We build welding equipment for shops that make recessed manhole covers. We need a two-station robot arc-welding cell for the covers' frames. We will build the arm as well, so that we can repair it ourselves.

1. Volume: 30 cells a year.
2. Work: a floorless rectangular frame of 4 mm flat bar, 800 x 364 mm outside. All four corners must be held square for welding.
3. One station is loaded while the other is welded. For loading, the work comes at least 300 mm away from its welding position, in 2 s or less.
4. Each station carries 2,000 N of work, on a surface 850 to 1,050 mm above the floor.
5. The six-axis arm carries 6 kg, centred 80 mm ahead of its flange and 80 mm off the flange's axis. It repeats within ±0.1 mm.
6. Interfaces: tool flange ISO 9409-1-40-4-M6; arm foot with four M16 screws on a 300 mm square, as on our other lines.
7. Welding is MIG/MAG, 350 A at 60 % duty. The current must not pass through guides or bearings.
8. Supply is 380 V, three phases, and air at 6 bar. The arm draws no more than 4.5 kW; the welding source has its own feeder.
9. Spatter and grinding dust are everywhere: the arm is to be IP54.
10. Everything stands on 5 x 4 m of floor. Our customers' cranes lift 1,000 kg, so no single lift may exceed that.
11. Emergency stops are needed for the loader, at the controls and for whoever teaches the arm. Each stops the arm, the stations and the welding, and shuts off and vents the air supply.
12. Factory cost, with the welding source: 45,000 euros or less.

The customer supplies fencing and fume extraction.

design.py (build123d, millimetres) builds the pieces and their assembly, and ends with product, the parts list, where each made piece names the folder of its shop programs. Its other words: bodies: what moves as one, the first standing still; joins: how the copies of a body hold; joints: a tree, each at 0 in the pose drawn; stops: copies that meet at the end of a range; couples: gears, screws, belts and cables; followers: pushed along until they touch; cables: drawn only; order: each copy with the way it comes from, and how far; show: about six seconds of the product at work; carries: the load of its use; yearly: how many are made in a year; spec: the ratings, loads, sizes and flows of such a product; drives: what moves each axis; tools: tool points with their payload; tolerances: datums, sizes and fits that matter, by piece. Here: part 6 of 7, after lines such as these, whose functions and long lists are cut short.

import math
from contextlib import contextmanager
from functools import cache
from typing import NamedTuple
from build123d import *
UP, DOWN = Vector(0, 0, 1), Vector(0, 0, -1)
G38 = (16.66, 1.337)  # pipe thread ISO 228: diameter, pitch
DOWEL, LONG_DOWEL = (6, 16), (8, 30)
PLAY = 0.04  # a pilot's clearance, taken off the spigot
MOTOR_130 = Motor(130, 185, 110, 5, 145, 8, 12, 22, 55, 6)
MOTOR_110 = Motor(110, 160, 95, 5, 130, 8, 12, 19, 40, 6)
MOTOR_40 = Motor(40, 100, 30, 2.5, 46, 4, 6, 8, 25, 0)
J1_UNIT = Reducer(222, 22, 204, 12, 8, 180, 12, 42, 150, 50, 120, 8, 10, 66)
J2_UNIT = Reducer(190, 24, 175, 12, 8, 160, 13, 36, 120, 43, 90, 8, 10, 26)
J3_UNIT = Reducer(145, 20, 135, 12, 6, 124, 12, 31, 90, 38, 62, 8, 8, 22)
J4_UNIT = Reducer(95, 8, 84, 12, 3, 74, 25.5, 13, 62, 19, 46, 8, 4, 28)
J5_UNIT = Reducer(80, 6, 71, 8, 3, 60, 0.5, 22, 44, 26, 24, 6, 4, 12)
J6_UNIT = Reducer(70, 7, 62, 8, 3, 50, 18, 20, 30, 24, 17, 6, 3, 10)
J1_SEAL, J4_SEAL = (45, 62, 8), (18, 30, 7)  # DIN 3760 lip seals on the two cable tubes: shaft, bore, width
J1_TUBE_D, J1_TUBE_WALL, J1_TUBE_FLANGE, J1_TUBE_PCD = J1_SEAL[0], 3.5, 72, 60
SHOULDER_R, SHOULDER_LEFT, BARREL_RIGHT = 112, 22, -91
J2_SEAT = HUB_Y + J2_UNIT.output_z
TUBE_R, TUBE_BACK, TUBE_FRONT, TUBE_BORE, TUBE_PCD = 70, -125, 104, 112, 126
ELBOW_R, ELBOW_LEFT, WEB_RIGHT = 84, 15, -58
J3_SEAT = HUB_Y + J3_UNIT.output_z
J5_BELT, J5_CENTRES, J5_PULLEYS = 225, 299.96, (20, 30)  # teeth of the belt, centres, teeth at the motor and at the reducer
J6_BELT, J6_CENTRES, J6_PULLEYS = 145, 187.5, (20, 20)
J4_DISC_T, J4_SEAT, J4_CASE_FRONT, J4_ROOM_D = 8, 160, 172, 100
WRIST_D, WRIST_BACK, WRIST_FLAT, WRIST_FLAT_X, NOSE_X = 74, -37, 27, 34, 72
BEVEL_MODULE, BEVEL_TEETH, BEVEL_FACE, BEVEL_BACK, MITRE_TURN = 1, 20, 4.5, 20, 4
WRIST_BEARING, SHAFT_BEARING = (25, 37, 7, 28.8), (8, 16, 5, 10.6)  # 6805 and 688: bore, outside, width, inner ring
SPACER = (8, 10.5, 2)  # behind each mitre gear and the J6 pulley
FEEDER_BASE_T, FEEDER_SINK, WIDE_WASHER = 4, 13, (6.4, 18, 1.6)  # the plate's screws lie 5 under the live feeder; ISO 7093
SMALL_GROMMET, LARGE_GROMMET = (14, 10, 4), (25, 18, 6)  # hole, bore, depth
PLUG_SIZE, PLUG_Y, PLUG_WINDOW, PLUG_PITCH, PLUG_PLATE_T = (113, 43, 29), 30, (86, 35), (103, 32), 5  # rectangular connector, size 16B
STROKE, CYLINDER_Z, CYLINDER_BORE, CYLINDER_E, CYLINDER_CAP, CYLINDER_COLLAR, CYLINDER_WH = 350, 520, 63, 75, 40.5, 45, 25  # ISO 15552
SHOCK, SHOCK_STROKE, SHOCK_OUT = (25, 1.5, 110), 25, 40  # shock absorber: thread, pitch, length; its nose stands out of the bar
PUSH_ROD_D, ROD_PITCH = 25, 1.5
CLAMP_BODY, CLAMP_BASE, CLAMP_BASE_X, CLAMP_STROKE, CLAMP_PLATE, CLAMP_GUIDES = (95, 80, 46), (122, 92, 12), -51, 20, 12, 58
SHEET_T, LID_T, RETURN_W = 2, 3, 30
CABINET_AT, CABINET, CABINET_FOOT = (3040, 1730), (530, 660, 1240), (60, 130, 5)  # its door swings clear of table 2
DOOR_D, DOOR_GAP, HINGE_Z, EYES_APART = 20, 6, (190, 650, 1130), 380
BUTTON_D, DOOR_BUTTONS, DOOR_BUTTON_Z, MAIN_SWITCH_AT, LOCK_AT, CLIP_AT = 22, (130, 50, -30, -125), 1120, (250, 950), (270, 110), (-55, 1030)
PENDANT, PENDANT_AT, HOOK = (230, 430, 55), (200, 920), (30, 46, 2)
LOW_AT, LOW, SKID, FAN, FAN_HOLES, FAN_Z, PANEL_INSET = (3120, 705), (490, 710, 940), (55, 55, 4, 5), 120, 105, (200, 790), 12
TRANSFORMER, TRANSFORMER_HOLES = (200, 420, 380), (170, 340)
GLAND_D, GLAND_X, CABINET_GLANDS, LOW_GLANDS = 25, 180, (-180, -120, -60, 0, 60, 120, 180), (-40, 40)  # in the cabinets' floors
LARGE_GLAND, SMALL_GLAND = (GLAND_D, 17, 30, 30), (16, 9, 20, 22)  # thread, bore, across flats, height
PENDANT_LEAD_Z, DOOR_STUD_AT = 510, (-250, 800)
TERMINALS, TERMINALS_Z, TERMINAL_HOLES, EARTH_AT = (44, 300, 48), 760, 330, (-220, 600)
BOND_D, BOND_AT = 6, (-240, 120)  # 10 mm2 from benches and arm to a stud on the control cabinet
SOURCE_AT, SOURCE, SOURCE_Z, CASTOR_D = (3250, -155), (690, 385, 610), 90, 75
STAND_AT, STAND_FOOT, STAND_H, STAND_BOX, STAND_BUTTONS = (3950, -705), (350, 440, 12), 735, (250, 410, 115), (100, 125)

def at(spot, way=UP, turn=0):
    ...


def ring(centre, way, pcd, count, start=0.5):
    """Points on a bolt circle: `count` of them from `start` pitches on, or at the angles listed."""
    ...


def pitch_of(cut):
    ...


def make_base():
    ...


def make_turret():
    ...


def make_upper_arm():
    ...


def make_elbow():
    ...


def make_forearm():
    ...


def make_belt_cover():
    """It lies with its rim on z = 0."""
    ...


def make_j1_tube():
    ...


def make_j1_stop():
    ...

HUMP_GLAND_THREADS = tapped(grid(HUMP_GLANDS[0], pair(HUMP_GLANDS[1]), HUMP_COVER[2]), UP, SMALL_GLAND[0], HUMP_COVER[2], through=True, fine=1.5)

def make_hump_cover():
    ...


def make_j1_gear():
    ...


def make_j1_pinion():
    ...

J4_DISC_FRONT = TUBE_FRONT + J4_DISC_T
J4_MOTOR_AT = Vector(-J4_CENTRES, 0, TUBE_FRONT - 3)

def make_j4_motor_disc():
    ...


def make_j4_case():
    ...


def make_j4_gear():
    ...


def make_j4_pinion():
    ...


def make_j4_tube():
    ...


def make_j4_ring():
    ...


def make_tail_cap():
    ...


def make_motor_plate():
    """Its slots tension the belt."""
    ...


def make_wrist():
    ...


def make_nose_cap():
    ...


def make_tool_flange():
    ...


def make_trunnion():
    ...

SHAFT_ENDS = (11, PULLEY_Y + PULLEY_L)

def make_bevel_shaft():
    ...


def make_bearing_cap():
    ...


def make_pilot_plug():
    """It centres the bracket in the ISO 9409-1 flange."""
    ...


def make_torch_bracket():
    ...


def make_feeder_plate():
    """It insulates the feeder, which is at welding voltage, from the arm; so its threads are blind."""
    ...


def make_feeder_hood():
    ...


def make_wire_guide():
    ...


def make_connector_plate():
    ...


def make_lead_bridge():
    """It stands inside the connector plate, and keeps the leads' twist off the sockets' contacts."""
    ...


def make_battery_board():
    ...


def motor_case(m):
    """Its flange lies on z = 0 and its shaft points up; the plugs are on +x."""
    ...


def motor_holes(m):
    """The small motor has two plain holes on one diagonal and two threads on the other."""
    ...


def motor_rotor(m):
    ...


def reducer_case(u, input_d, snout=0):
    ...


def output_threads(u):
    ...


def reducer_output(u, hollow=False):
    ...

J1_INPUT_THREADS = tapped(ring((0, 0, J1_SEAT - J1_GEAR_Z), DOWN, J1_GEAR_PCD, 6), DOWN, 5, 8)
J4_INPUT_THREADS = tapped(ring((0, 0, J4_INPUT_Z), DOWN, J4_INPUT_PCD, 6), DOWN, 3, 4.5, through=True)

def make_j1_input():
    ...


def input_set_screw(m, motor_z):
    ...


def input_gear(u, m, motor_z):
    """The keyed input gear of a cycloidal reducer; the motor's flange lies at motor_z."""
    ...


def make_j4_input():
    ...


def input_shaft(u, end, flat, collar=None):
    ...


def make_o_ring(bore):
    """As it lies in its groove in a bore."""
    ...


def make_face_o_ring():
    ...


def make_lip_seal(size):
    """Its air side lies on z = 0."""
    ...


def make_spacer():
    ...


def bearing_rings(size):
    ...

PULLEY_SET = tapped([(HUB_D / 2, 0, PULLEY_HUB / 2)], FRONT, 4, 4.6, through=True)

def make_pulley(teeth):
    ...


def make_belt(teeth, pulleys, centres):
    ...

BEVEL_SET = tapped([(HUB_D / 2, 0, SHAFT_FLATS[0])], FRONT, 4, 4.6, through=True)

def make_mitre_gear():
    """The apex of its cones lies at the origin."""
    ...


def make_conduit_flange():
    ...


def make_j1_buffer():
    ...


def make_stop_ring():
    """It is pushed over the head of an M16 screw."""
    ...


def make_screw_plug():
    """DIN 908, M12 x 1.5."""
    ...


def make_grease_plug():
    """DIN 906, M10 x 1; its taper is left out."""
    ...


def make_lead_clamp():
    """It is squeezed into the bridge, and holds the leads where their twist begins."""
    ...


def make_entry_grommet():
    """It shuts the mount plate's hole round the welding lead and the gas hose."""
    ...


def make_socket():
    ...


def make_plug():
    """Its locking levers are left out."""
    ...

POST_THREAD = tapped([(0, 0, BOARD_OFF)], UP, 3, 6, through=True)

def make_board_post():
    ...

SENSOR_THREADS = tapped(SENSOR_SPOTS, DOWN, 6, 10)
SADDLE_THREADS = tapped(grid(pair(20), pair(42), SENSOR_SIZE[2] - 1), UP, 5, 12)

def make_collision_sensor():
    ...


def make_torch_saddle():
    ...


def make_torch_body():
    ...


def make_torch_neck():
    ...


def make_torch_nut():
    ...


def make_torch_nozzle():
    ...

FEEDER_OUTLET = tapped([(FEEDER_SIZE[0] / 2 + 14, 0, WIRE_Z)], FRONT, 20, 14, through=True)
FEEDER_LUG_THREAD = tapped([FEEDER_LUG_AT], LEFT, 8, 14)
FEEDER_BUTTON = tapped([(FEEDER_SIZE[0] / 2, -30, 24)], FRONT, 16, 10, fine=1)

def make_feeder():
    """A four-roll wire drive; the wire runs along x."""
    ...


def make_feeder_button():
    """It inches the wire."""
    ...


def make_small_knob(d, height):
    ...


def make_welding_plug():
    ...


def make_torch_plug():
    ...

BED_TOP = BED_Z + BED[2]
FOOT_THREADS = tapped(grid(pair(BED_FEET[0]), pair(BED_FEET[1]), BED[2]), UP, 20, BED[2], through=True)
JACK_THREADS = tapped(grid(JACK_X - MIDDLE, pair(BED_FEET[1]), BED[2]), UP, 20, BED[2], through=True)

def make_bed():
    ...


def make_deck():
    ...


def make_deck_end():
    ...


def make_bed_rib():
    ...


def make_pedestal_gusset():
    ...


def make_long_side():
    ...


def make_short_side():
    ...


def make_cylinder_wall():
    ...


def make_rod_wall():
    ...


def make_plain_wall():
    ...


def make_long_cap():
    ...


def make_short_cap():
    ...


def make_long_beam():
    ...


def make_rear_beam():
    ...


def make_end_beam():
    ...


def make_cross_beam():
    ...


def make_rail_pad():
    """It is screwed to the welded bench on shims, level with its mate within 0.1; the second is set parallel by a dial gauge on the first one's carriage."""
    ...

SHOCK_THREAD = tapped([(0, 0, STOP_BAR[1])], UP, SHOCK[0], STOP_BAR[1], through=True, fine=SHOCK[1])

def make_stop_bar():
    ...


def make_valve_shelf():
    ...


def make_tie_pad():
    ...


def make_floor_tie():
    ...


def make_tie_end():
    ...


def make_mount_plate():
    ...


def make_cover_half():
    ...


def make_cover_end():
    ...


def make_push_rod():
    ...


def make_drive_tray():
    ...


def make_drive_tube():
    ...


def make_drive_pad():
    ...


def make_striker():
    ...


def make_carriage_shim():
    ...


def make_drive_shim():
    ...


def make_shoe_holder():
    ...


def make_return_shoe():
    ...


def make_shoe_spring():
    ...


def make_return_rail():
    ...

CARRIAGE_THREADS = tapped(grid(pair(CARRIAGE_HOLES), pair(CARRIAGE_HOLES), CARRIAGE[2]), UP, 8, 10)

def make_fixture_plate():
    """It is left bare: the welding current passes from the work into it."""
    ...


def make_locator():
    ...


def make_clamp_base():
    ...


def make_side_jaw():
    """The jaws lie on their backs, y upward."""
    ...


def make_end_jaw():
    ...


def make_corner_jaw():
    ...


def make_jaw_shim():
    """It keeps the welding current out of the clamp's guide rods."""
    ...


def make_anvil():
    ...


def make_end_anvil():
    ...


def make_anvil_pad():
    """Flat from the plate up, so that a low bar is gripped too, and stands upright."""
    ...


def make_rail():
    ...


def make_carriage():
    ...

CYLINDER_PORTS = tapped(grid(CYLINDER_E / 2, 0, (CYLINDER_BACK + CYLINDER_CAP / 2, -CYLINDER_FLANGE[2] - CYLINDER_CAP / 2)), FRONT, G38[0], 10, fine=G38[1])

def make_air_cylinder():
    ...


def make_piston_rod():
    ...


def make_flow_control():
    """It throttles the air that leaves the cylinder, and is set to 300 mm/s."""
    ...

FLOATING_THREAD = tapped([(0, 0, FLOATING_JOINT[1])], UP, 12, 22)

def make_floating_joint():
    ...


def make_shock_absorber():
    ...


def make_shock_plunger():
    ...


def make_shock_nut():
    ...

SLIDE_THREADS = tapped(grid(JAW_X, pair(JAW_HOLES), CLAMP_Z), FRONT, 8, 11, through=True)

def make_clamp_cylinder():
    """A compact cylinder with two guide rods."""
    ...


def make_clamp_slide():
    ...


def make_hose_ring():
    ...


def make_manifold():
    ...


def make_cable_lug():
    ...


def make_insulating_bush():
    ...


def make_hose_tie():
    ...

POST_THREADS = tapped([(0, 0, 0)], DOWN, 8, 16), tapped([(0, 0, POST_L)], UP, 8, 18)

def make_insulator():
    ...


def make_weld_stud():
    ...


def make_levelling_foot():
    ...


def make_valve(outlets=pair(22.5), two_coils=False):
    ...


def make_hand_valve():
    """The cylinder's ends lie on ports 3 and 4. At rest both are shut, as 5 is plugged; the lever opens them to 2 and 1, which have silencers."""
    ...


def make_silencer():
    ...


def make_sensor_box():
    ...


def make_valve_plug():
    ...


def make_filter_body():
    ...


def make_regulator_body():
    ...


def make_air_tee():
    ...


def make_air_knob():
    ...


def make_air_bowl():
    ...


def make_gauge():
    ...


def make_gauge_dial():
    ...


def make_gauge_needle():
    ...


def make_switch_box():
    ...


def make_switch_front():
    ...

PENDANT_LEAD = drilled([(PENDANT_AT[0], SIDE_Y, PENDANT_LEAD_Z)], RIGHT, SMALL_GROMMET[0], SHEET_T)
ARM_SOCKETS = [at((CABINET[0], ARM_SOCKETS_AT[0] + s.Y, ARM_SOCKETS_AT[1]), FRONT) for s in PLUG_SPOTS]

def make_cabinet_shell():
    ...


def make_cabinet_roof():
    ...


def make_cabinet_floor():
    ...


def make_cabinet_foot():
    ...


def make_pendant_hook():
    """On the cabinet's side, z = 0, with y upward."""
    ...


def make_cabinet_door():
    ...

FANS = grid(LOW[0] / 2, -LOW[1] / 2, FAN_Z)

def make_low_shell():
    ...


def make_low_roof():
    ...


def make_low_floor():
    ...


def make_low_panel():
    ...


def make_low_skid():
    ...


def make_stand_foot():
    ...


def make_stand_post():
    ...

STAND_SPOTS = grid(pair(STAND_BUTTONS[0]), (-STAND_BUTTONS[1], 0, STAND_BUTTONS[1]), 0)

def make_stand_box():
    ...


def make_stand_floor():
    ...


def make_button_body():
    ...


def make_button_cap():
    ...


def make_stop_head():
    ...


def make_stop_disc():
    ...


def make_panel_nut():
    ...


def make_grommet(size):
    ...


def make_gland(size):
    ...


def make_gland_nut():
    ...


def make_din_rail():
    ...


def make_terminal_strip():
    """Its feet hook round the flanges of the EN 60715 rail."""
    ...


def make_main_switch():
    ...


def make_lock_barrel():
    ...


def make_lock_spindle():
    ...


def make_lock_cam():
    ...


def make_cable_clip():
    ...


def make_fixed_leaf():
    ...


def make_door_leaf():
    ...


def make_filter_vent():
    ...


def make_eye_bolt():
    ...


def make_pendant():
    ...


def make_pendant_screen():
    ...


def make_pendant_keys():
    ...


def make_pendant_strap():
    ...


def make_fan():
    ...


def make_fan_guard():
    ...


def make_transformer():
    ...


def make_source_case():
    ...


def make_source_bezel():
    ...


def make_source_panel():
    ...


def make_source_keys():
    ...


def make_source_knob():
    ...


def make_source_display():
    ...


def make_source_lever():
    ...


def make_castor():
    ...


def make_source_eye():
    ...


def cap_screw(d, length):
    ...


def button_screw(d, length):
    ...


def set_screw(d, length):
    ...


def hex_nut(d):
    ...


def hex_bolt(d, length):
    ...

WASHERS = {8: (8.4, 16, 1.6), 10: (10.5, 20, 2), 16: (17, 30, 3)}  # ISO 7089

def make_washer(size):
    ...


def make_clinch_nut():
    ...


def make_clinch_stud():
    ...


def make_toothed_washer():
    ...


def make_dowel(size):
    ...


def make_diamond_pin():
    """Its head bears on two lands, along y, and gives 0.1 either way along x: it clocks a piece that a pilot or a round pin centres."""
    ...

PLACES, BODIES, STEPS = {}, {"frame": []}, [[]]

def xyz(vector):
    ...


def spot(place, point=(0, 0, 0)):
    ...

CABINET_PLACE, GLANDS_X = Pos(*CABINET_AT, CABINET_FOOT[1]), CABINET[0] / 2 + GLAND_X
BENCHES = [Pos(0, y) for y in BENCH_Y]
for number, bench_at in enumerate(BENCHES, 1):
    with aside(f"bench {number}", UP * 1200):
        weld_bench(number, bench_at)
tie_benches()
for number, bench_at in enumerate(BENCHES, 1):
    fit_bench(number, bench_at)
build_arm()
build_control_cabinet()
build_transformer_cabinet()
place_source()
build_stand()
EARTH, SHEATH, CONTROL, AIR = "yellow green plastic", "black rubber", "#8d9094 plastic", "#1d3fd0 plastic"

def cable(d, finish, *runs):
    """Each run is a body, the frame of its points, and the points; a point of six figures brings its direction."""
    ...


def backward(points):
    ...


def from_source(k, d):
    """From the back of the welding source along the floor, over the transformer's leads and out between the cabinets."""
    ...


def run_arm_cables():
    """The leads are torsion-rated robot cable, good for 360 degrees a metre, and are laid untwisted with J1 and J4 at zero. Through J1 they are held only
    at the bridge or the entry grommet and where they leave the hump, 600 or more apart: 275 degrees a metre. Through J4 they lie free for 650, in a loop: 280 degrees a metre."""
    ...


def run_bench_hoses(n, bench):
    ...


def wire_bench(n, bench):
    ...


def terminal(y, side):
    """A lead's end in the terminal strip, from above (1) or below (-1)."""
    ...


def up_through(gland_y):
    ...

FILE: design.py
def wire_cabinets():
    """Mains, shielding gas and the stand's lead come out of a duct in the floor."""
    high, low, stand = CABINET_PLACE, Pos(*LOW_AT, SKID[1]), Pos(*STAND_AT)
    (mains_y, primary_y, secondary_y, stand_y, source_y), ground = CABINET_GLANDS[2:], -CABINET_FOOT[1]
    # What goes to the door rises along the hinges, and twists there
    to_door = lambda k, top: [("frame", high, (150, 14 * k - 290, 620, -1, 0, -0.6)), ("door", high, (45, 14 * k - 280, 860, 0, 0, 1), (70, -190, top, 0, 1, 0.5))]
    to_switch = lambda k: [*to_door(k, 930 + 16 * k), ("door", high, (85, 170, 930 + 16 * k, 0, 1, 0), (40 - DOOR_D, MAIN_SWITCH_AT[0] + 10 * k - 5, MAIN_SWITCH_AT[1], -1, 0, 0))]
    from_top = lambda y: ("frame", high, *backward([(380, y - 40, 860, 1, 0.3, 0.3), terminal(y, 1)]))
    cable(14, SHEATH, ("frame", high, (GLANDS_X, mains_y, ground, 0, 0, 1), *up_through(mains_y), terminal(mains_y, -1)))  # its earth core ends on the strip's earth terminal
    cable(12, SHEATH, from_top(mains_y), *to_switch(0))
    cable(12, SHEATH, from_top(primary_y), *to_switch(1))
    for y, low_y in zip((secondary_y, primary_y), LOW_GLANDS):
        cable(12, SHEATH, ("frame", high, *backward([*up_through(y), terminal(y, -1)]), (GLANDS_X + 110, y, ground + 6, 1, 0, 0), (CABINET[0] + 290 + y / 2, -400, ground + 6, 0, -1, 0)),
              ("frame", low, (LOW[0] + 20, low_y, 6 - SKID[1], -1, 0, 0), (LOW[0] / 2 + GLAND_X, low_y, 0, 0, 0, 1), (LOW[0] / 2 + GLAND_X, low_y, 280, 0, 0, 1), (LOW[0] / 2 + 35, low_y, 360, -1, 0, 0)))
    cable(12, CONTROL, ("frame", high, (GLANDS_X, stand_y, ground, 0, 0, 1), *up_through(stand_y), terminal(stand_y - 10, -1)))
    cable(10, CONTROL, from_source(3, 10)[:5], ("frame", high, (CABINET[0] + 150, source_y, ground + 5, -1, 0, 0), (GLANDS_X + 110, source_y, ground + 5, -1, 0, 0), *up_through(source_y), terminal(source_y - 40, -1)))
    for k, socket in enumerate(ARM_SOCKETS):
        cable(16, SHEATH, ("frame", high * socket, (0, 0, -14, 0, 0, -1), (80, 0, -80, 1, 0, 0)), ("frame", high, terminal(30 + 55 * k, -1)))
    for k, y in enumerate(DOOR_BUTTONS):
        cable(5, CONTROL, from_top(-110 + 25 * k), *to_door(2 + k / 2, 1000 + 6 * k), ("door", high, (65, y - 8, DOOR_BUTTON_Z - 40, 0, 0.2, 1), (45 - DOOR_D, y, DOOR_BUTTON_Z, -1, 0, 0)))
    # The pendant's lead is drawn in as far as it goes; its slack, which lies in the cabinet, is left out
    x, y, z = PENDANT_LEAD.spots[0]
    cable(8, SHEATH, ("frame", high, (x, y - HOOK[2], z, 0, 1, 0), (x, y + 30, z, 0, 1, 0), (x + 150, -120, z - 60, 1, 0.6, 0), terminal(-30, -1)))
    stud = lambda size: (size[0] - 16, *EARTH_AT, 1, 0, 0)
    cable(4, EARTH, ("frame", high, *backward([terminal(-140, -1)]), (CABINET[0] - 70, -190, 640), stud(CABINET)))
    cable(4, EARTH, from_top(-140), ("frame", high, (160, -240, 640, -1, 0, -0.4)), ("door", high, (16 - DOOR_D, *DOOR_STUD_AT, -1, 0, 0)))
    cable(4, EARTH, ("frame", low, (LOW[0] / 2, -120, TRANSFORMER[2] + LID_T, 0, 0, 1), (LOW[0] - 120, -190, 570), stud(LOW)))
    cable(4, EARTH, ("frame", low, (16 - SHEET_T, *EARTH_AT, 1, 0, 0), (200, EARTH_AT[0], EARTH_AT[1] - 150, 1, 0, 0), stud(LOW)))
    cable(BOND_D, EARTH, ("frame", high, (CABINET[0] - 6, *BOND_AT, -1, 0, 0), (CABINET[0] - 60, BOND_AT[0], 360, 0, 0, 1), stud(CABINET)))
    for fan in FANS:
        cable(5, SHEATH, ("frame", low, (LOW[0] / 2, -150, TRANSFORMER[2] + LID_T, 0, 0, 1), (LOW[0] / 2 + 40, -240, TRANSFORMER[2] + 50, 0, -1, 0), (fan.X + 50, fan.Y + SHEET_T + 38, fan.Z + 20, 0, -1, 0)))
    for s, (x, y, _) in zip(STAND_SPOTS, ring((0, 0, 0), UP, 10, len(STAND_SPOTS))):
        cable(4, CONTROL, ("frame", stand, (s.X, s.Y, STAND_H + STAND_BOX[2] - 45, 0, 0, -1), (x, y, STAND_H + 8, 0, 0, -1), (x, y, 0, 0, 0, -1)))
    cable(18, SHEATH, ("frame", Pos(*SOURCE_AT) * Pos(SOURCE[0], -100), (90, 0, 0, 0, 0, 1), (90, 0, 450, 0, 0, 1), (0, 0, 550, -1, 0, 0)))


run_arm_cables()
wire_cabinets()
for number, bench_at in enumerate(BENCHES, 1):
    run_bench_hoses(number, bench_at)
    wire_bench(number, bench_at)


# ================================================================ at work: one table is loaded while the arm welds on the other
def arm_at(*angles):
    return {f"J{k}": angle for k, angle in enumerate(angles, 1)}


def clamps_at(n, position):
    return {name: position for name in BODIES if name.startswith(f"clamp {n}")}


SHOW = [
    {"move": {**arm_at(-11, 16.5, -32.5, 13, -14, 12), "table 2": STROKE, **clamps_at(2, -CLAMP_STROKE)}, "seconds": 1.2},
    {"move": arm_at(1, 13.5, -39, 4, -5, 3), "seconds": 0.6, "steady": True},
    {"move": {**arm_at(13, 17.5, -31.5, -12, -14, -11), **clamps_at(2, 0)}, "seconds": 0.6, "steady": True},
    {"move": {**arm_at(12, -7.5, -40, 13, -51, 8), "table 2": 0}, "seconds": 1.2, "steady": True},
    {"move": {**arm_at(-90, -10, -5, 45, -40, 60), "table 1": STROKE / 2}, "seconds": 0.8},
    {"move": {**arm_at(-200, -1, -33, 7, -58, 6), "table 1": STROKE}, "seconds": 0.9},
    {"move": {**arm_at(-163, -3, -34.5, -8, -58, -6), **clamps_at(1, -CLAMP_STROKE)}, "seconds": 1, "steady": True},
]


def placed(name, piece):
    return [place * piece for place in PLACES[name]]


if __name__ == "__main__":
    assembly = Compound(children=[
        *placed("Base", make_base()),  # Base
        *placed("Turret", make_turret()),  # Turret
        *placed("Upper arm", make_upper_arm()),  # Upper arm
        *placed("Elbow", make_elbow()),  # Elbow
        *placed("Forearm", make_forearm()),  # Forearm
        *placed("Belt cover", make_belt_cover()),  # Belt cover
        *placed("Wrist", make_wrist()),  # Wrist
        *placed("Tail cap", make_tail_cap()),  # Tail cap
        *placed("J4 motor disc", make_j4_motor_disc()),  # J4 motor disc
        *placed("J4 case", make_j4_case()),  # J4 case
        *placed("J4 ring", make_j4_ring()),  # J4 ring
        *placed("Nose cap", make_nose_cap()),  # Nose cap
        *placed("Tool flange", make_tool_flange()),  # Tool flange
        *placed("J1 tube", make_j1_tube()),  # J1 tube
        *placed("J1 gear", make_j1_gear()),  # J1 gear
        *placed("J1 pinion", make_j1_pinion()),  # J1 pinion
        *placed("J4 gear", make_j4_gear()),  # J4 gear
        *placed("J4 pinion", make_j4_pinion()),  # J4 pinion
        *placed("J4 tube", make_j4_tube()),  # J4 tube
        *placed("Motor plate", make_motor_plate()),  # Motor plate
        *placed("Trunnion", make_trunnion()),  # Trunnion
        *placed("Bevel shaft", make_bevel_shaft()),  # Bevel shaft
        *placed("Bearing cap", make_bearing_cap()),  # Bearing cap
        *placed("Connector plate", make_connector_plate()),  # Connector plate
        *placed("Lead bridge", make_lead_bridge()),  # Lead bridge
        *placed("Hump cover", make_hump_cover()),  # Hump cover
        *placed("J1 stop", make_j1_stop()),  # J1 stop
        *placed("Battery board", make_battery_board()),  # Battery board
        *placed("Torch bracket", make_torch_bracket()),  # Torch bracket
        *placed("Pilot plug", make_pilot_plug()),  # Pilot plug
        *placed("Feeder plate", make_feeder_plate()),  # Feeder plate
        *placed("Feeder hood", make_feeder_hood()),  # Feeder hood
        *placed("Wire guide", make_wire_guide()),  # Wire guide
        *placed("Motor 130", motor_case(MOTOR_130)),  # Motor 130
        *placed("Rotor 130", motor_rotor(MOTOR_130)),  # Rotor 130
        *placed("Motor 110", motor_case(MOTOR_110)),  # Motor 110
        *placed("Rotor 110", motor_rotor(MOTOR_110)),  # Rotor 110
        *placed("Motor 40", motor_case(MOTOR_40)),  # Motor 40
        *placed("Rotor 40", motor_rotor(MOTOR_40)),  # Rotor 40
        *placed("J1 reducer", reducer_case(J1_UNIT, J1_UNIT.bore)),  # J1 reducer
        *placed("J1 output", reducer_output(J1_UNIT, hollow=True)),  # J1 output
        *placed("J1 input", make_j1_input()),  # J1 input
        *placed("J2 reducer", reducer_case(J2_UNIT, J2_UNIT.bore)),  # J2 reducer
        *placed("J2 output", reducer_output(J2_UNIT)),  # J2 output
        *placed("J2 input", input_gear(J2_UNIT, MOTOR_130, J2_SEAT - SHOULDER_LEFT)),  # J2 input
        *placed("J3 reducer", reducer_case(J3_UNIT, J3_UNIT.bore)),  # J3 reducer
        *placed("J3 output", reducer_output(J3_UNIT)),  # J3 output
        *placed("J3 input", input_gear(J3_UNIT, MOTOR_110, J3_SEAT - ELBOW_LEFT)),  # J3 input
        *placed("J4 reducer", reducer_case(J4_UNIT, J4_UNIT.bore)),  # J4 reducer
        *placed("J4 output", reducer_output(J4_UNIT, hollow=True)),  # J4 output
        *placed("J4 input", make_j4_input()),  # J4 input
        *placed("J5 reducer", reducer_case(J5_UNIT, J5_UNIT.bore)),  # J5 reducer
        *placed("J5 output", reducer_output(J5_UNIT)),  # J5 output
        *placed("J5 input", input_shaft(J5_UNIT, -22, 20)),  # J5 input
        *placed("J6 reducer", reducer_case(J6_UNIT, 8, snout=28)),  # J6 reducer
        *placed("J6 output", reducer_output(J6_UNIT)),  # J6 output
        *placed("J6 input", input_shaft(J6_UNIT, SHAFT_ENDS[0] - NOSE_X, 9, BEVEL_BACK + SPACER[2] - NOSE_X)),  # J6 input
        *placed("J1 O-ring", make_o_ring(J1_UNIT.body)),  # J1 O-ring
        *placed("J2 O-ring", make_o_ring(J2_UNIT.body)),  # J2 O-ring
        *placed("J3 O-ring", make_o_ring(J3_UNIT.body)),  # J3 O-ring
        *placed("Face O-ring", make_face_o_ring()),  # Face O-ring
        *placed("Tube O-ring", make_o_ring(J1_TUBE_D)),  # Tube O-ring
        *placed("J1 lip seal", make_lip_seal(J1_SEAL)),  # J1 lip seal
        *placed("J4 lip seal", make_lip_seal(J4_SEAL)),  # J4 lip seal
        *placed("Bearing 688 inner", bearing_rings(SHAFT_BEARING)[0]),  # Bearing 688 inner
        *placed("Bearing 688 outer", bearing_rings(SHAFT_BEARING)[1]),  # Bearing 688 outer
        *placed("Bearing 6805 inner", bearing_rings(WRIST_BEARING)[0]),  # Bearing 6805 inner
        *placed("Bearing 6805 outer", bearing_rings(WRIST_BEARING)[1]),  # Bearing 6805 outer
        *placed("Pulley 20", make_pulley(J6_PULLEYS[0])),  # Pulley 20
        *placed("Pulley 30", make_pulley(J5_PULLEYS[1])),  # Pulley 30
        *placed("J5 belt", make_belt(J5_BELT, J5_PULLEYS, J5_CENTRES)),  # J5 belt
        *placed("J6 belt", make_belt(J6_BELT, J6_PULLEYS, J6_CENTRES)),  # J6 belt
        *placed("Mitre gear", make_mitre_gear()),  # Mitre gear
        *placed("Spacer", make_spacer()),  # Spacer
        *placed("J1 buffer", make_j1_buffer()),  # J1 buffer
        *placed("Stop ring", make_stop_ring()),  # Stop ring
        *placed("Power socket", make_socket()),  # Power socket
        *placed("Power plug", make_plug()),  # Power plug
        *placed("Signal socket", make_socket()),  # Signal socket
        *placed("Signal plug", make_plug()),  # Signal plug
        *placed("Board post", make_board_post()),  # Board post
        *placed("Screw plug", make_screw_plug()),  # Screw plug
        *placed("Grease plug", make_grease_plug()),  # Grease plug
        *placed("J1 lead clamp", make_lead_clamp()),  # J1 lead clamp
        *placed("Entry grommet", make_entry_grommet()),  # Entry grommet
        *placed("Small grommet", make_grommet(SMALL_GROMMET)),  # Small grommet
        *placed("Small gland", make_gland(SMALL_GLAND)),  # Small gland
        *placed("Conduit flange", make_conduit_flange()),  # Conduit flange
        *placed("Collision sensor", make_collision_sensor()),  # Collision sensor
        *placed("Torch saddle", make_torch_saddle()),  # Torch saddle
        *placed("Torch body", make_torch_body()),  # Torch body
        *placed("Torch neck", make_torch_neck()),  # Torch neck
        *placed("Torch nut", make_torch_nut()),  # Torch nut
        *placed("Torch nozzle", make_torch_nozzle()),  # Torch nozzle
        *placed("Wire feeder", make_feeder()),  # Wire feeder
        *placed("Feeder button", make_feeder_button()),  # Feeder button
        *placed("Torch plug", make_torch_plug()),  # Torch plug
        *placed("Welding plug", make_welding_plug()),  # Welding plug
        *placed("Dowel", make_dowel(DOWEL)),  # Dowel
        *placed("Diamond pin", make_diamond_pin()),  # Diamond pin
        *placed("Long dowel", make_dowel(LONG_DOWEL)),  # Long dowel
        *placed("Washer", make_washer(WASHERS[16])),  # Washer
        *placed("Washer M8", make_washer(WASHERS[8])),  # Washer M8
        *placed("Washer M10", make_washer(WASHERS[10])),  # Washer M10
        *placed("Wide washer", make_washer(WIDE_WASHER)),  # Wide washer
        *placed("Bed", make_bed()),  # Bed
        *placed("Deck", make_deck()),  # Deck
        *placed("Deck end", make_deck_end()),  # Deck end
        *placed("Bed rib", make_bed_rib()),  # Bed rib
        *placed("Tie pad", make_tie_pad()),  # Tie pad
        *placed("Cylinder wall", make_cylinder_wall()),  # Cylinder wall
        *placed("Rod wall", make_rod_wall()),  # Rod wall
        *placed("Plain wall", make_plain_wall()),  # Plain wall
        *placed("Long side", make_long_side()),  # Long side
        *placed("Short side", make_short_side()),  # Short side
        *placed("Pedestal gusset", make_pedestal_gusset()),  # Pedestal gusset
        *placed("Long cap", make_long_cap()),  # Long cap
        *placed("Short cap", make_short_cap()),  # Short cap
        *placed("Long beam", make_long_beam()),  # Long beam
        *placed("Rear beam", make_rear_beam()),  # Rear beam
        *placed("End beam", make_end_beam()),  # End beam
        *placed("Cross beam", make_cross_beam()),  # Cross beam
        *placed("Rail pad", make_rail_pad()),  # Rail pad
        *placed("Stop bar", make_stop_bar()),  # Stop bar
        *placed("Valve shelf", make_valve_shelf()),  # Valve shelf
        *placed("Floor tie", make_floor_tie()),  # Floor tie
        *placed("Tie end", make_tie_end()),  # Tie end
        *placed("Mount plate", make_mount_plate()),  # Mount plate
        *placed("Cover half", make_cover_half()),  # Cover half
        *placed("Cover end", make_cover_end()),  # Cover end
        *placed("Drive tray", make_drive_tray()),  # Drive tray
        *placed("Drive tube", make_drive_tube()),  # Drive tube
        *placed("Drive pad", make_drive_pad()),  # Drive pad
        *placed("Striker", make_striker()),  # Striker
        *placed("Carriage shim", make_carriage_shim()),  # Carriage shim
        *placed("Drive shim", make_drive_shim()),  # Drive shim
        *placed("Push rod", make_push_rod()),  # Push rod
        *placed("Shoe holder", make_shoe_holder()),  # Shoe holder
        *placed("Return shoe", make_return_shoe()),  # Return shoe
        *placed("Shoe spring", make_shoe_spring()),  # Shoe spring
        *placed("Return rail", make_return_rail()),  # Return rail
        *placed("Fixture plate", make_fixture_plate()),  # Fixture plate
        *placed("Clamp base", make_clamp_base()),  # Clamp base
        *placed("Side jaw", make_side_jaw()),  # Side jaw
        *placed("End jaw", make_end_jaw()),  # End jaw
        *placed("Corner jaw", make_corner_jaw()),  # Corner jaw
        *placed("Jaw shim", make_jaw_shim()),  # Jaw shim
        *placed("Anvil", make_anvil()),  # Anvil
        *placed("Anvil pad", make_anvil_pad()),  # Anvil pad
        *placed("End anvil", make_end_anvil()),  # End anvil
        *placed("Locator", make_locator()),  # Locator
        *placed("Rail", make_rail()),  # Rail
        *placed("Carriage", make_carriage()),  # Carriage
        *placed("Table cylinder", make_air_cylinder()),  # Table cylinder
        *placed("Piston rod", make_piston_rod()),  # Piston rod
        *placed("Flow control", make_flow_control()),  # Flow control
        *placed("Floating joint", make_floating_joint()),  # Floating joint
        *placed("Shock absorber", make_shock_absorber()),  # Shock absorber
        *placed("Shock plunger", make_shock_plunger()),  # Shock plunger
        *placed("Shock nut", make_shock_nut()),  # Shock nut
        *placed("Clamp cylinder", make_clamp_cylinder()),  # Clamp cylinder
        *placed("Clamp slide", make_clamp_slide()),  # Clamp slide
        *placed("Hose ring", make_hose_ring()),  # Hose ring
        *placed("Hose tie", make_hose_tie()),  # Hose tie
        *placed("Insulator", make_insulator()),  # Insulator
        *placed("Insulating bush", make_insulating_bush()),  # Insulating bush
        *placed("Weld stud", make_weld_stud()),  # Weld stud
        *placed("Cable lug", make_cable_lug()),  # Cable lug
        *placed("Manifold", make_manifold()),  # Manifold
        *placed("Levelling foot", make_levelling_foot()),  # Levelling foot
        *placed("Lock nut", hex_nut(20)),  # Lock nut
        *placed("Jack bolt", hex_bolt(20, 70)),  # Jack bolt
        *placed("Solenoid valve", make_valve()),  # Solenoid valve
        *placed("Valve plug", make_valve_plug()),  # Valve plug
        *placed("Valve silencer", make_silencer()),  # Valve silencer
        *placed("Table valve", make_valve(two_coils=True)),  # Table valve
        *placed("Table valve plug", make_valve_plug()),  # Table valve plug
        *placed("Table silencer", make_silencer()),  # Table silencer
        *placed("Dump valve", make_valve(outlets=[0])),  # Dump valve
        *placed("Dump valve plug", make_valve_plug()),  # Dump valve plug
        *placed("Dump silencer", make_silencer()),  # Dump silencer
        *placed("Hand valve", make_hand_valve()),  # Hand valve
        *placed("Sensor box", make_sensor_box()),  # Sensor box
        *placed("Filter body", make_filter_body()),  # Filter body
        *placed("Regulator body", make_regulator_body()),  # Regulator body
        *placed("Air tee", make_air_tee()),  # Air tee
        *placed("Air knob", make_air_knob()),  # Air knob
        *placed("Air bowl", make_air_bowl()),  # Air bowl
        *placed("Gauge", make_gauge()),  # Gauge
        *placed("Gauge dial", make_gauge_dial()),  # Gauge dial
        *placed("Gauge needle", make_gauge_needle()),  # Gauge needle
        *placed("Switch box", make_switch_box()),  # Switch box
        *placed("Switch front", make_switch_front()),  # Switch front
        *placed("Cabinet shell", make_cabinet_shell()),  # Cabinet shell
        *placed("Cabinet roof", make_cabinet_roof()),  # Cabinet roof
        *placed("Cabinet floor", make_cabinet_floor()),  # Cabinet floor
        *placed("Cabinet foot", make_cabinet_foot()),  # Cabinet foot
        *placed("Cabinet door", make_cabinet_door()),  # Cabinet door
        *placed("Pendant hook", make_pendant_hook()),  # Pendant hook
        *placed("Low shell", make_low_shell()),  # Low shell
        *placed("Low roof", make_low_roof()),  # Low roof
        *placed("Low floor", make_low_floor()),  # Low floor
        *placed("Low panel", make_low_panel()),  # Low panel
        *placed("Low skid", make_low_skid()),  # Low skid
        *placed("Stand foot", make_stand_foot()),  # Stand foot
        *placed("Stand post", make_stand_post()),  # Stand post
        *placed("Stand floor", make_stand_floor()),  # Stand floor
        *placed("Stand box", make_stand_box()),  # Stand box
        *placed("Button body", make_button_body()),  # Button body
        *placed("Green button", make_button_cap()),  # Green button
        *placed("Red button", make_button_cap()),  # Red button
        *placed("White button", make_button_cap()),  # White button
        *placed("Black button", make_button_cap()),  # Black button
        *placed("Stop body", make_button_body()),  # Stop body
        *placed("Stop head", make_stop_head()),  # Stop head
        *placed("Stop disc", make_stop_disc()),  # Stop disc
        *placed("Panel nut", make_panel_nut()),  # Panel nut
        *placed("Cable grommet", make_grommet(LARGE_GROMMET)),  # Cable grommet
        *placed("Cable gland", make_gland(LARGE_GLAND)),  # Cable gland
        *placed("Gland nut", make_gland_nut()),  # Gland nut
        *placed("Clinch nut", make_clinch_nut()),  # Clinch nut
        *placed("Earth stud", make_clinch_stud()),  # Earth stud
        *placed("DIN rail", make_din_rail()),  # DIN rail
        *placed("Terminal strip", make_terminal_strip()),  # Terminal strip
        *placed("Rail nut", hex_nut(4)),  # Rail nut
        *placed("Toothed washer", make_toothed_washer()),  # Toothed washer
        *placed("Earth nut", hex_nut(6)),  # Earth nut
        *placed("Main switch", make_main_switch()),  # Main switch
        *placed("Lock barrel", make_lock_barrel()),  # Lock barrel

        *placed("Lock spindle", make_lock_spindle()),  # Lock spindle
        *placed("Lock cam", make_lock_cam()),  # Lock cam
        *placed("Cable clip", make_cable_clip()),  # Cable clip
        *placed("Fixed leaf", make_fixed_leaf()),  # Fixed leaf
        *placed("Door leaf", make_door_leaf()),  # Door leaf
        *placed("Filter vent", make_filter_vent()),  # Filter vent
        *placed("Eye bolt", make_eye_bolt()),  # Eye bolt
        *placed("Eye nut", hex_nut(12)),  # Eye nut
        *placed("Pendant", make_pendant()),  # Pendant
        *placed("Pendant screen", make_pendant_screen()),  # Pendant screen
        *placed("Pendant keys", make_pendant_keys()),  # Pendant keys
        *placed("Pendant strap", make_pendant_strap()),  # Pendant strap
        *placed("Pendant stop", make_stop_head()),  # Pendant stop
        *placed("Pendant button", make_small_knob(20, 6)),  # Pendant button
        *placed("Fan", make_fan()),  # Fan
        *placed("Fan guard", make_fan_guard()),  # Fan guard
        *placed("Transformer", make_transformer()),  # Transformer
        *placed("Source case", make_source_case()),  # Source case
        *placed("Source bezel", make_source_bezel()),  # Source bezel
        *placed("Source panel", make_source_panel()),  # Source panel
        *placed("Source keys", make_source_keys()),  # Source keys
        *placed("Source knob", make_source_knob()),  # Source knob
        *placed("Source button", make_small_knob(18, 10)),  # Source button
        *placed("Source lever", make_source_lever()),  # Source lever
        *placed("Source display", make_source_display()),  # Source display
        *placed("Source castor", make_castor()),  # Source castor
        *placed("Source eye", make_source_eye()),  # Source eye
        *placed("Bright screw M4x12", cap_screw(4, 12)),  # Bright screw M4x12
        *placed("Bright screw M5x25", cap_screw(5, 25)),  # Bright screw M5x25
        *placed("Bright screw M6x65", cap_screw(6, 65)),  # Bright screw M6x65
        *placed("Bright screw M8x16", cap_screw(8, 16)),  # Bright screw M8x16
        *placed("Bright screw M8x25", cap_screw(8, 25)),  # Bright screw M8x25
        *placed("Button screw M4x8", button_screw(4, 8)),  # Button screw M4x8
        *placed("Button screw M4x10", button_screw(4, 10)),  # Button screw M4x10
        *placed("Button screw M4x12", button_screw(4, 12)),  # Button screw M4x12
        *placed("Button screw M6x10", button_screw(6, 10)),  # Button screw M6x10
        *placed("Button screw M6x16", button_screw(6, 16)),  # Button screw M6x16
        *placed("Button screw M6x20", button_screw(6, 20)),  # Button screw M6x20
        *placed("Button screw M8x30", button_screw(8, 30)),  # Button screw M8x30
        *placed("Screw M3x6", cap_screw(3, 6)),  # Screw M3x6
        *placed("Screw M3x10", cap_screw(3, 10)),  # Screw M3x10
        *placed("Screw M3x12", cap_screw(3, 12)),  # Screw M3x12
        *placed("Screw M3x14", cap_screw(3, 14)),  # Screw M3x14
        *placed("Screw M3x20", cap_screw(3, 20)),  # Screw M3x20
        *placed("Screw M4x12", cap_screw(4, 12)),  # Screw M4x12
        *placed("Screw M4x14", cap_screw(4, 14)),  # Screw M4x14
        *placed("Screw M4x30", cap_screw(4, 30)),  # Screw M4x30
        *placed("Screw M5x12", cap_screw(5, 12)),  # Screw M5x12
        *placed("Screw M5x14", cap_screw(5, 14)),  # Screw M5x14
        *placed("Screw M5x20", cap_screw(5, 20)),  # Screw M5x20
        *placed("Screw M5x50", cap_screw(5, 50)),  # Screw M5x50
        *placed("Screw M6x16", cap_screw(6, 16)),  # Screw M6x16
        *placed("Screw M6x35", cap_screw(6, 35)),  # Screw M6x35
        *placed("Screw M6x70", cap_screw(6, 70)),  # Screw M6x70
        *placed("Screw M8x16", cap_screw(8, 16)),  # Screw M8x16
        *placed("Screw M8x20", cap_screw(8, 20)),  # Screw M8x20
        *placed("Screw M8x25", cap_screw(8, 25)),  # Screw M8x25
        *placed("Screw M8x30", cap_screw(8, 30)),  # Screw M8x30
        *placed("Screw M8x35", cap_screw(8, 35)),  # Screw M8x35
        *placed("Screw M8x40", cap_screw(8, 40)),  # Screw M8x40
        *placed("Screw M10x35", cap_screw(10, 35)),  # Screw M10x35
        *placed("Screw M10x40", cap_screw(10, 40)),  # Screw M10x40
        *placed("Screw M12x25", cap_screw(12, 25)),  # Screw M12x25
        *placed("Screw M16x25", cap_screw(16, 25)),  # Screw M16x25
        *placed("Screw M16x40", cap_screw(16, 40)),  # Screw M16x40
        *placed("Set screw M4x4", set_screw(4, 4)),  # Set screw M4x4
        *placed("Set screw M5x4", set_screw(5, 4)),  # Set screw M5x4
        *placed("Set screw M5x6", set_screw(5, 6)),  # Set screw M5x6
        *placed("Thread lock screw M4x8", cap_screw(4, 8)),  # Thread lock screw M4x8
        *placed("Thread lock screw M4x10", cap_screw(4, 10)),  # Thread lock screw M4x10
        *placed("Thread lock screw M6x12", cap_screw(6, 12)),  # Thread lock screw M6x12
        *placed("Thread lock screw M6x14", cap_screw(6, 14)),  # Thread lock screw M6x14
        *placed("Thread lock screw M6x20", cap_screw(6, 20)),  # Thread lock screw M6x20
        *placed("Thread lock screw M12x25", cap_screw(12, 25)),  # Thread lock screw M12x25
    ])

S235, DC01, C45, GEAR_STEEL = "mild steel S235", "steel DC01", "steel C45", "case-hardening steel 16MnCr5"
IRON, A356, ALLOY = "ductile iron", "aluminium A356", "aluminium 6061-T6"
STAINLESS, BRASS, COPPER, PHENOLIC = "stainless steel 304", "brass C360", "copper", "phenolic laminate"
CREAM, BLUE, GREY, IVORY, BLACK = "#ece6d8 paint", "#0d4fd6 paint", "#d2d1cc paint", "#f0e2c0 paint", "#1b1d20 paint"
DARK, BLACK_PLASTIC, RED = "blackened steel", "black plastic", "#d4202a plastic"

SERVO_130 = "AC servo motor, 130 flange, 220 V, 1.5 kW, 5 N m, with 24 V brake 12 N m and 17-bit multi-turn absolute encoder"
SERVO_110 = "AC servo motor, 110 flange, 220 V, 1.2 kW, 4 N m, with 24 V brake 6 N m and 17-bit multi-turn absolute encoder"
SERVO_40 = "AC servo motor, 40 flange, 220 V, 100 W, 0.32 N m, with 24 V brake 0.35 N m and 17-bit multi-turn absolute encoder"
CYCLO_50 = "two-stage cycloidal reducer 50C, hollow, ratio 32.54, with angular-contact main bearings and shaft seals"
CYCLO_40 = "two-stage cycloidal reducer 40E, ratio 105, with angular-contact main bearings and shaft seals"
CYCLO_20 = "two-stage cycloidal reducer 20E, ratio 81, with angular-contact main bearings and shaft seals"
WAVE_20 = "strain wave gear unit size 20, ratio 50, hollow shaft, with crossed roller bearing and seals"
WAVE_17 = "strain wave gear unit size 17, ratio 50, flat, input shaft, with crossed roller bearing and seals"
WAVE_14 = "strain wave gear unit size 14, ratio 50, input shaft, with crossed roller bearing and seals"
MOUNT_NAME = "torch mount with collision switch, 24 V"
TORCH_NAME = "air-cooled robot welding torch 350 A, 35 degree neck"
FEEDER_NAME = "four-roll robot wire feeder with gas valve, 24 V, 1 to 18 m/min"
POWER_NAME = "heavy-duty connector, size 16B, keyed, housing with gasket and locking hood, modules of 12 contacts 40 A and 24 contacts 10 A, and earth"
SIGNAL_NAME = "heavy-duty connector, size 16B, keyed, screened housing with gasket and locking hood, 72 signal contacts"
RAIL_NAME = "profile rail size 30, 1200 long, with two carriages, 38.7 kN each"
CYLINDER_NAME = "ISO 15552 air cylinder 63 x 360 with front flange, cushions, magnetic piston and two reed position sensors, 1870 N at 6 bar"
CLAMP_NAME = "guided air cylinder 32 x 20 with reed position sensors, 483 N at 6 bar"
VALVE_NAME = "pneumatic solenoid valve 5/2, spring return, G1/4, 24 V DC, 3 W, with plug and silencers"
TABLE_VALVE_NAME = "pneumatic solenoid valve 5/3, closed centre, two coils, G1/4, 24 V DC, 3 W, with plugs and silencers"
DUMP_VALVE_NAME = "soft-start and dump solenoid valve 3/2, normally closed, G1/4, 24 V DC, 3 W, with plug and silencer"
SHOCK_NAME = "hydraulic shock absorber M25 x 1.5, stroke 25, 136 J, with return spring, fixed stop and lock nut"
AIR_NAME = "air service unit G1/4: filter regulator, lubricator and clamp regulator, with gauges"
SWITCH_NAME = "enclosed on-off switch 24 V, 10 A"
BUTTON_NAME = "industrial push button 22 mm, momentary, 1 NO, 24 V"
STOP_NAME = "mushroom emergency stop 22 mm with yellow disc, twist release, 2 NC, 24 V"
LOCK_NAME = "quarter-turn cabinet lock 22 mm with detent, cam 45"
HINGE_NAME = "corner hinge for cabinet doors, 180 degrees"
GLAND_NAME = "nylon cable gland M25 with locknut, for leads of 9 to 17 mm"
PENDANT_NAME = "teach pendant with enabling switch and emergency stop, 24 V"
SOURCE_NAME = "inverter MIG/MAG welding source, 350 A at 60 % duty, 380 V 18 kVA, on castors"
GENERAL = "ISO 2768-mK"
PANEL_THREAD = (BUTTON_D, 1.5, 0, -14)


def threaded(*holes, male=None, female=None):
    """`holes` are tapped holes; `male` and `female` a thread on the piece's axis: diameter, pitch, from, to."""
    threads = [{"male": False, "d": cut.d, "pitch": pitch_of(cut), "from": xyz(s), "to": xyz(s - cut.way * cut.depth)} for cut in holes for s in cut.spots]
    threads += [{"male": t is male, "d": t[0], "pitch": t[1], "from": [0, 0, t[2]], "to": [0, 0, t[3]]} for t in (male, female) if t]
    return {"threads": threads} if threads else {}


def made(material, finish, *holes):
    return {"material": material, "finish": finish, **threaded(*holes)}


def bought(name, material, finish, grams, *holes, **on_axis):
    return {"bought": name, "material": material, "finish": finish, "grams": grams, **threaded(*holes, **on_axis)}


def close_seats(size, *groups, datum=None, position=0.06, others=()):
    """The bored seats among the cuts are held to this size; all but the `others` also in position to the seat `datum` and its face."""
    seats = lambda cuts, **words: [{"at": xyz(c.spots[0] - c.way * c.depth / 2), "d": c.d, "size": size, **words} for c in cuts if c.kind == "bored"]
    cuts = [cut for group in groups for cut in group]
    if not datum:
        return {"general": GENERAL, "features": seats(cuts)}
    datums = [xyz(spot(at(datum.spots[0], datum.way), p)) for p in ((datum.d / 2 + 1.5, 0, 0), (datum.d / 2, 0, -datum.depth / 2))]
    return {"general": GENERAL, "datums": datums, "features": seats(cuts, position=position) + seats(others)}


def close_rounds(*rounds):
    """Turned diameters: each with a place on the axis and its size."""
    return {"general": GENERAL, "features": [{"at": [d / 2, 0, z], "size": size} for d, z, size in rounds]}


J4_DISC_SIZES = close_rounds((TUBE_BORE - PLAY, TUBE_FRONT - 1, "h7"), (J4_ROOM_D - PLAY, J4_DISC_FRONT + 1, "h7"))
J4_DISC_SIZES["datums"] = [[0, TUBE_PCD / 2, J4_DISC_FRONT], J4_DISC_SIZES["features"][1]["at"]]
J4_DISC_SIZES["features"].append({"at": xyz(J4_MOTOR_AT + UP * 5), "d": MOTOR_40.pilot, "size": "H7", "position": 0.04})


PIECES = {
    # The arm's own pieces
    "Base": made(IRON, BLACK),
    "Turret": made(IRON, CREAM),
    "Upper arm": made(A356, CREAM),
    "Elbow": made(A356, CREAM),
    "Forearm": made(A356, CREAM),
    "Belt cover": made(A356, CREAM),
    "Wrist": made(ALLOY, CREAM),
    "Tail cap": made(ALLOY, CREAM),
    "J4 motor disc": made(ALLOY, CREAM),
    "J4 case": made(ALLOY, CREAM),
    "J4 ring": made(ALLOY, "#2b2b2d paint"),
    "Nose cap": made(ALLOY, CREAM),
    "Tool flange": made(C45, DARK),
    "J1 tube": made(C45, "steel"),
    "J1 gear": made(GEAR_STEEL, "steel"),
    "J1 pinion": made(GEAR_STEEL, "steel"),
    "J4 gear": made(GEAR_STEEL, "steel"),
    "J4 pinion": made(GEAR_STEEL, "steel"),
    "J4 tube": made(STAINLESS, "stainless steel"),
    "Motor plate": made(S235, "zinc steel"),
    "Trunnion": made(C45, "steel"),
    "Bevel shaft": made(C45, "steel"),
    "Bearing cap": made(ALLOY, "aluminium"),
    "Connector plate": made(S235, BLACK),
    "Lead bridge": made(S235, BLACK),
    "Hump cover": made(S235, CREAM, HUMP_GLAND_THREADS),
    "J1 stop": made(S235, BLACK),
    "Battery board": made("FR4", "green"),
    "Torch bracket": made(S235, DARK),
    "Pilot plug": made(C45, DARK),
    "Feeder plate": made(PHENOLIC, "#d9a227 plastic"),
    "Feeder hood": made(STAINLESS, "stainless steel"),
    "Wire guide": made(S235, CREAM),
    # Bought for the arm
    "Motor 130": bought(SERVO_130, "aluminium", BLACK, 6700),
    "Rotor 130": bought(SERVO_130, "steel", "steel", 2300),
    "Motor 110": bought(SERVO_110, "aluminium", BLACK, 4700),
    "Rotor 110": bought(SERVO_110, "steel", "steel", 1500),
    "Motor 40": bought(SERVO_40, "aluminium", BLACK, 470, motor_holes(MOTOR_40)[1]),
    "Rotor 40": bought(SERVO_40, "steel", "steel", 130),
    "J1 reducer": bought(CYCLO_50, "steel", "steel", 6900),
    "J1 output": bought(CYCLO_50, "steel", "steel", 6500, output_threads(J1_UNIT)),
    "J1 input": bought(CYCLO_50, "steel", "steel", 1200, J1_INPUT_THREADS),
    "J2 reducer": bought(CYCLO_40, "steel", "steel", 4700),
    "J2 output": bought(CYCLO_40, "steel", "steel", 4200, output_threads(J2_UNIT)),
    "J2 input": bought(CYCLO_40, "steel", "steel", 400, input_set_screw(MOTOR_130, J2_SEAT - SHOULDER_LEFT)),
    "J3 reducer": bought(CYCLO_20, "steel", "steel", 2400),
    "J3 output": bought(CYCLO_20, "steel", "steel", 2000, output_threads(J3_UNIT)),
    "J3 input": bought(CYCLO_20, "steel", "steel", 300, input_set_screw(MOTOR_110, J3_SEAT - ELBOW_LEFT)),
    "J4 reducer": bought(WAVE_20, "steel", "steel", 610),
    "J4 output": bought(WAVE_20, "steel", "steel", 610, output_threads(J4_UNIT)),
    "J4 input": bought(WAVE_20, "steel", "steel", 120, J4_INPUT_THREADS),
    "J5 reducer": bought(WAVE_17, "steel", "steel", 370),
    "J5 output": bought(WAVE_17, "steel", "steel", 250, output_threads(J5_UNIT)),
    "J5 input": bought(WAVE_17, "steel", "steel", 21),
    "J6 reducer": bought(WAVE_14, "steel", "steel", 380),
    "J6 output": bought(WAVE_14, "steel", "steel", 130, output_threads(J6_UNIT)),
    "J6 input": bought(WAVE_14, "steel", "steel", 40),
    "J1 O-ring": bought("O-ring 177 x 2, NBR", "rubber NBR", "black rubber", 2),
    "J2 O-ring": bought("O-ring 157 x 2, NBR", "rubber NBR", "black rubber", 2),
    "J3 O-ring": bought("O-ring 121 x 2, NBR", "rubber NBR", "black rubber", 1.5),
    "Face O-ring": bought("O-ring 78 x 2, NBR", "rubber NBR", "black rubber", 1),
    "Tube O-ring": bought("O-ring 41 x 2, NBR", "rubber NBR", "black rubber", 0.5),
    "J1 lip seal": bought("rotary shaft seal 45 x 62 x 8, type A, nbr", "rubber NBR", "black rubber", 25),
    "J4 lip seal": bought("rotary shaft seal 18 x 30 x 7, type A, nbr", "rubber NBR", "black rubber", 6),
    "Bearing 688 inner": {"bought": "BEARING 688"},
    "Bearing 688 outer": {"bought": "BEARING 688"},
    "Bearing 6805 inner": {"bought": "BEARING 6805"},
    "Bearing 6805 outer": {"bought": "BEARING 6805"},
    "Pulley 20": bought("timing pulley HTD 3M, 20 teeth, 9 wide, bore 8", "aluminium", "aluminium", 12, PULLEY_SET),
    "Pulley 30": bought("timing pulley HTD 3M, 30 teeth, 9 wide, bore 8", "aluminium", "aluminium", 23, PULLEY_SET),
    "J5 belt": bought("timing belt HTD 675-3M-9", "rubber CR", "black rubber", 16),
    "J6 belt": bought("timing belt HTD 435-3M-9", "rubber CR", "black rubber", 10),
    "Mitre gear": bought("mitre gear, module 1, 20 teeth, hardened, bore 8", "steel", "steel", 17, BEVEL_SET),
    "Spacer": bought("ground bearing spacer ring 8 x 10.5 x 2, within 0.01", "steel", "steel", 0.6),
    "J1 buffer": bought("rubber buffer 20 x 10 with M6 stud", "rubber NBR", "black rubber", 8, male=(6, 1, 0, -10)),
    "Stop ring": bought("polyurethane buffer ring 24 x 36 x 16", "TPU", "black rubber", 11),
    "Power socket": bought(POWER_NAME, "aluminium", "grey paint", 290),
    "Power plug": bought(POWER_NAME, "aluminium", "grey paint", 360),
    "Signal socket": bought(SIGNAL_NAME, "aluminium", "grey paint", 260),
    "Signal plug": bought(SIGNAL_NAME, "aluminium", "grey paint", 330),
    "Board post": bought("hexagon standoff M3 x 10, male and female", "brass", "brass", 2, POST_THREAD, male=(3, 0.5, 0, -PLUG_PLATE_T)),
    "Screw plug": bought("screw plug DIN908 M12x1.5, steel, hexagon socket 6", "steel", "#6b5230 paint", 13, male=(12, 1.5, 0, -12)),
    "Grease plug": bought("taper screw plug DIN906 M10x1, steel, hexagon socket 5", "steel", "zinc steel", 4, male=(10, 1, 0, -8)),
    "J1 lead clamp": bought("split rubber cable clamp insert 40, for seven leads", "rubber EPDM", "black rubber", 22),
    "Entry grommet": bought("split rubber sealing grommet for a 50 mm hole, for two leads of 17 and 8 mm, IP54", "rubber EPDM", "black rubber", 72),
    "Small grommet": bought("push-in rubber grommet for a 14 mm hole", "rubber EPDM", "black rubber", 1),
    "Small gland": bought("nylon cable gland M16, for leads of 5 to 10 mm", "PA6", "grey plastic", 7, male=(SMALL_GLAND[0], 1.5, 0, -9)),
    "Conduit flange": bought("flanged fitting for 34.5 mm corrugated conduit", "PA6", BLACK_PLASTIC, 30),
    "Collision sensor": bought(MOUNT_NAME, "aluminium", BLACK, 520, SENSOR_THREADS, SADDLE_THREADS),
    "Torch saddle": bought(MOUNT_NAME, "aluminium", BLACK, 80),
    "Torch body": bought(TORCH_NAME, "brass", BLACK_PLASTIC, 420),
    "Torch neck": bought(TORCH_NAME, "copper", BLACK_PLASTIC, 210),
    "Torch nut": bought(TORCH_NAME, "brass", "brass", 40),
    "Torch nozzle": bought(TORCH_NAME, "copper", "chrome", 110),
    "Wire feeder": bought(FEEDER_NAME, "aluminium", BLACK, 4200, FEEDER_OUTLET, FEEDER_LUG_THREAD, FEEDER_BUTTON),
    "Feeder button": bought(FEEDER_NAME, "PA6", RED, 8, male=(FEEDER_BUTTON.d, 1, 0, -8)),
    "Torch plug": bought("torch cable plug with bend protector, 350 A", "PA6", "#b3202c plastic", 250, male=(20, 2.5, 0, -12)),
    "Welding plug": bought("welding cable plug and coupler EN 60974-12, 70 mm2, 400 A", "brass", "black rubber", 330),
    "Dowel": {"bought": "ISO2338 6x16"},
    "Diamond pin": bought("hardened diamond locating pin 6 x 16, straight, press-fit shank r6", "steel", "steel", 3),
    "Long dowel": {"bought": "ISO2338 8x30"},
    "Washer": {"bought": "ISO7089 M16"},
    "Washer M8": {"bought": "ISO7089 M8", "finish": DARK},
    "Washer M10": {"bought": "ISO7089 M10", "finish": DARK},
    "Wide washer": bought("wide washer ISO 7093, M6", "steel", "zinc steel", 2.8),
    # The benches' own pieces
    "Bed": made(S235, BLUE, FOOT_THREADS, JACK_THREADS),
    "Deck": made(S235, BLUE),
    "Deck end": made(S235, BLUE),
    "Bed rib": made(S235, BLUE),
    "Tie pad": made(S235, BLUE),
    "Cylinder wall": made(S235, BLUE),
    "Rod wall": made(S235, BLUE),
    "Plain wall": made(S235, BLUE),
    "Long side": made(S235, BLUE),
    "Short side": made(S235, BLUE),
    "Pedestal gusset": made(S235, BLUE),
    "Long cap": made(S235, BLUE),
    "Short cap": made(S235, BLUE),
    "Long beam": made(S235, BLUE),
    "Rear beam": made(S235, BLUE),
    "End beam": made(S235, BLUE),
    "Cross beam": made(S235, BLUE),
    "Rail pad": made(S235, "steel"),
    "Stop bar": made(S235, BLUE, SHOCK_THREAD),
    "Valve shelf": made(S235, BLUE),
    "Floor tie": made(S235, BLUE),
    "Tie end": made(S235, BLUE),
    "Mount plate": made(S235, "#3d3a3e paint"),
    "Cover half": made(DC01, BLUE),
    "Cover end": made(DC01, BLUE),
    "Drive tray": made(S235, BLUE),
    "Drive tube": made(S235, BLUE),
    "Drive pad": made(S235, BLUE),
    "Striker": made(S235, BLUE),
    "Carriage shim": made(PHENOLIC, "#8a5a2b plastic"),
    "Drive shim": made(PHENOLIC, "#8a5a2b plastic"),
    "Push rod": made(STAINLESS, "stainless steel"),
    "Shoe holder": made(PHENOLIC, BLACK_PLASTIC),
    "Return shoe": made(BRASS, "brass"),
    "Shoe spring": made("spring steel", "steel"),
    "Return rail": made(COPPER, "#3b2a20 copper"),
    "Fixture plate": made(ALLOY, "#dcdcda aluminium"),
    "Clamp base": made(S235, DARK),
    "Side jaw": made(C45, DARK),
    "End jaw": made(C45, DARK),
    "Corner jaw": made(C45, DARK),
    "Jaw shim": made(PHENOLIC, "#8a5a2b plastic"),
    "Anvil": made(C45, DARK),
    "Anvil pad": made(S235, "zinc steel"),
    "End anvil": made(C45, DARK),
    "Locator": made(S235, "zinc steel"),
    # Bought for the benches
    "Rail": bought(RAIL_NAME, "bearing steel", "ground steel", 5360),
    "Carriage": bought(RAIL_NAME, "bearing steel", "ground steel", 880, CARRIAGE_THREADS),
    "Table cylinder": bought(CYLINDER_NAME, "aluminium", "anodised aluminium", 3100, CYLINDER_PORTS),
    "Piston rod": bought(CYLINDER_NAME, "steel C45", "chrome", 1300, male=(16, ROD_PITCH, CYLINDER_WH, CYLINDER_WH + 32)),
    "Flow control": bought("one-way flow control valve G3/8, meter-out, for 8 mm tube", "brass", "nickel", 60, male=(*G38, 0, -9)),
    "Floating joint": bought("floating joint for cylinder rods, M12, 5 degrees and 1 mm, 5 kN", "steel", "zinc steel", 220, FLOATING_THREAD, male=(12, 1.75, 0, -20)),
    "Shock absorber": bought(SHOCK_NAME, "steel", DARK, 280, male=(*SHOCK[:2], 0, -SHOCK[2])),
    "Shock plunger": bought(SHOCK_NAME, "steel", "chrome", 33),
    "Shock nut": bought(SHOCK_NAME, "steel", DARK, 24, female=(*SHOCK[:2], 0, 8)),
    "Clamp cylinder": bought(CLAMP_NAME, "aluminium", "#e4e4e2 aluminium", 800),
    "Clamp slide": bought(CLAMP_NAME, "steel", "nickel", 520, SLIDE_THREADS),
    "Hose ring": bought("rubber grommet for a 50 mm hole, 100 across", "rubber EPDM", "#3a3a3c rubber", 110),
    "Hose tie": bought("cable tie 7.6 wide", "PA6", "white plastic", 1),
    "Insulator": bought("stand-off insulator 30 x 120, M8 both ends", "bakelite", BLACK_PLASTIC, 170, *POST_THREADS),
    "Insulating bush": bought("flanged insulating bush for M8, laminate", "phenolic laminate", "#8a5a2b plastic", 1),
    "Weld stud": bought("flanged steel weld stud M8 x 16", "mild steel S235", "copper plated steel", 5, male=(8, 1.25, 2, 16)),
    "Cable lug": bought("tubular crimp lug 70 mm2, M8", "copper", "tin", 45),
    "Manifold": bought("air distribution block: two couplings for four tubes each, eighteen push-in ports of 6 mm", "aluminium", "aluminium", 520),
    "Levelling foot": bought("steel levelling foot M20 x 40, base 60", "steel", DARK, 350, male=(20, 2.5, 12, BED_TOP + 20)),
    "Lock nut": {"bought": "ISO4032 M20", "finish": BLUE},
    "Jack bolt": {"bought": "ISO4017 M20x70", "finish": BLUE},
    "Solenoid valve": bought(VALVE_NAME, "aluminium", BLACK, 200),
    "Valve plug": bought(VALVE_NAME, "PA6", "#f0e6dc plastic", 20),
    "Valve silencer": bought(VALVE_NAME, "brass", "brass", 10),
    "Table valve": bought(TABLE_VALVE_NAME, "aluminium", BLACK, 300),
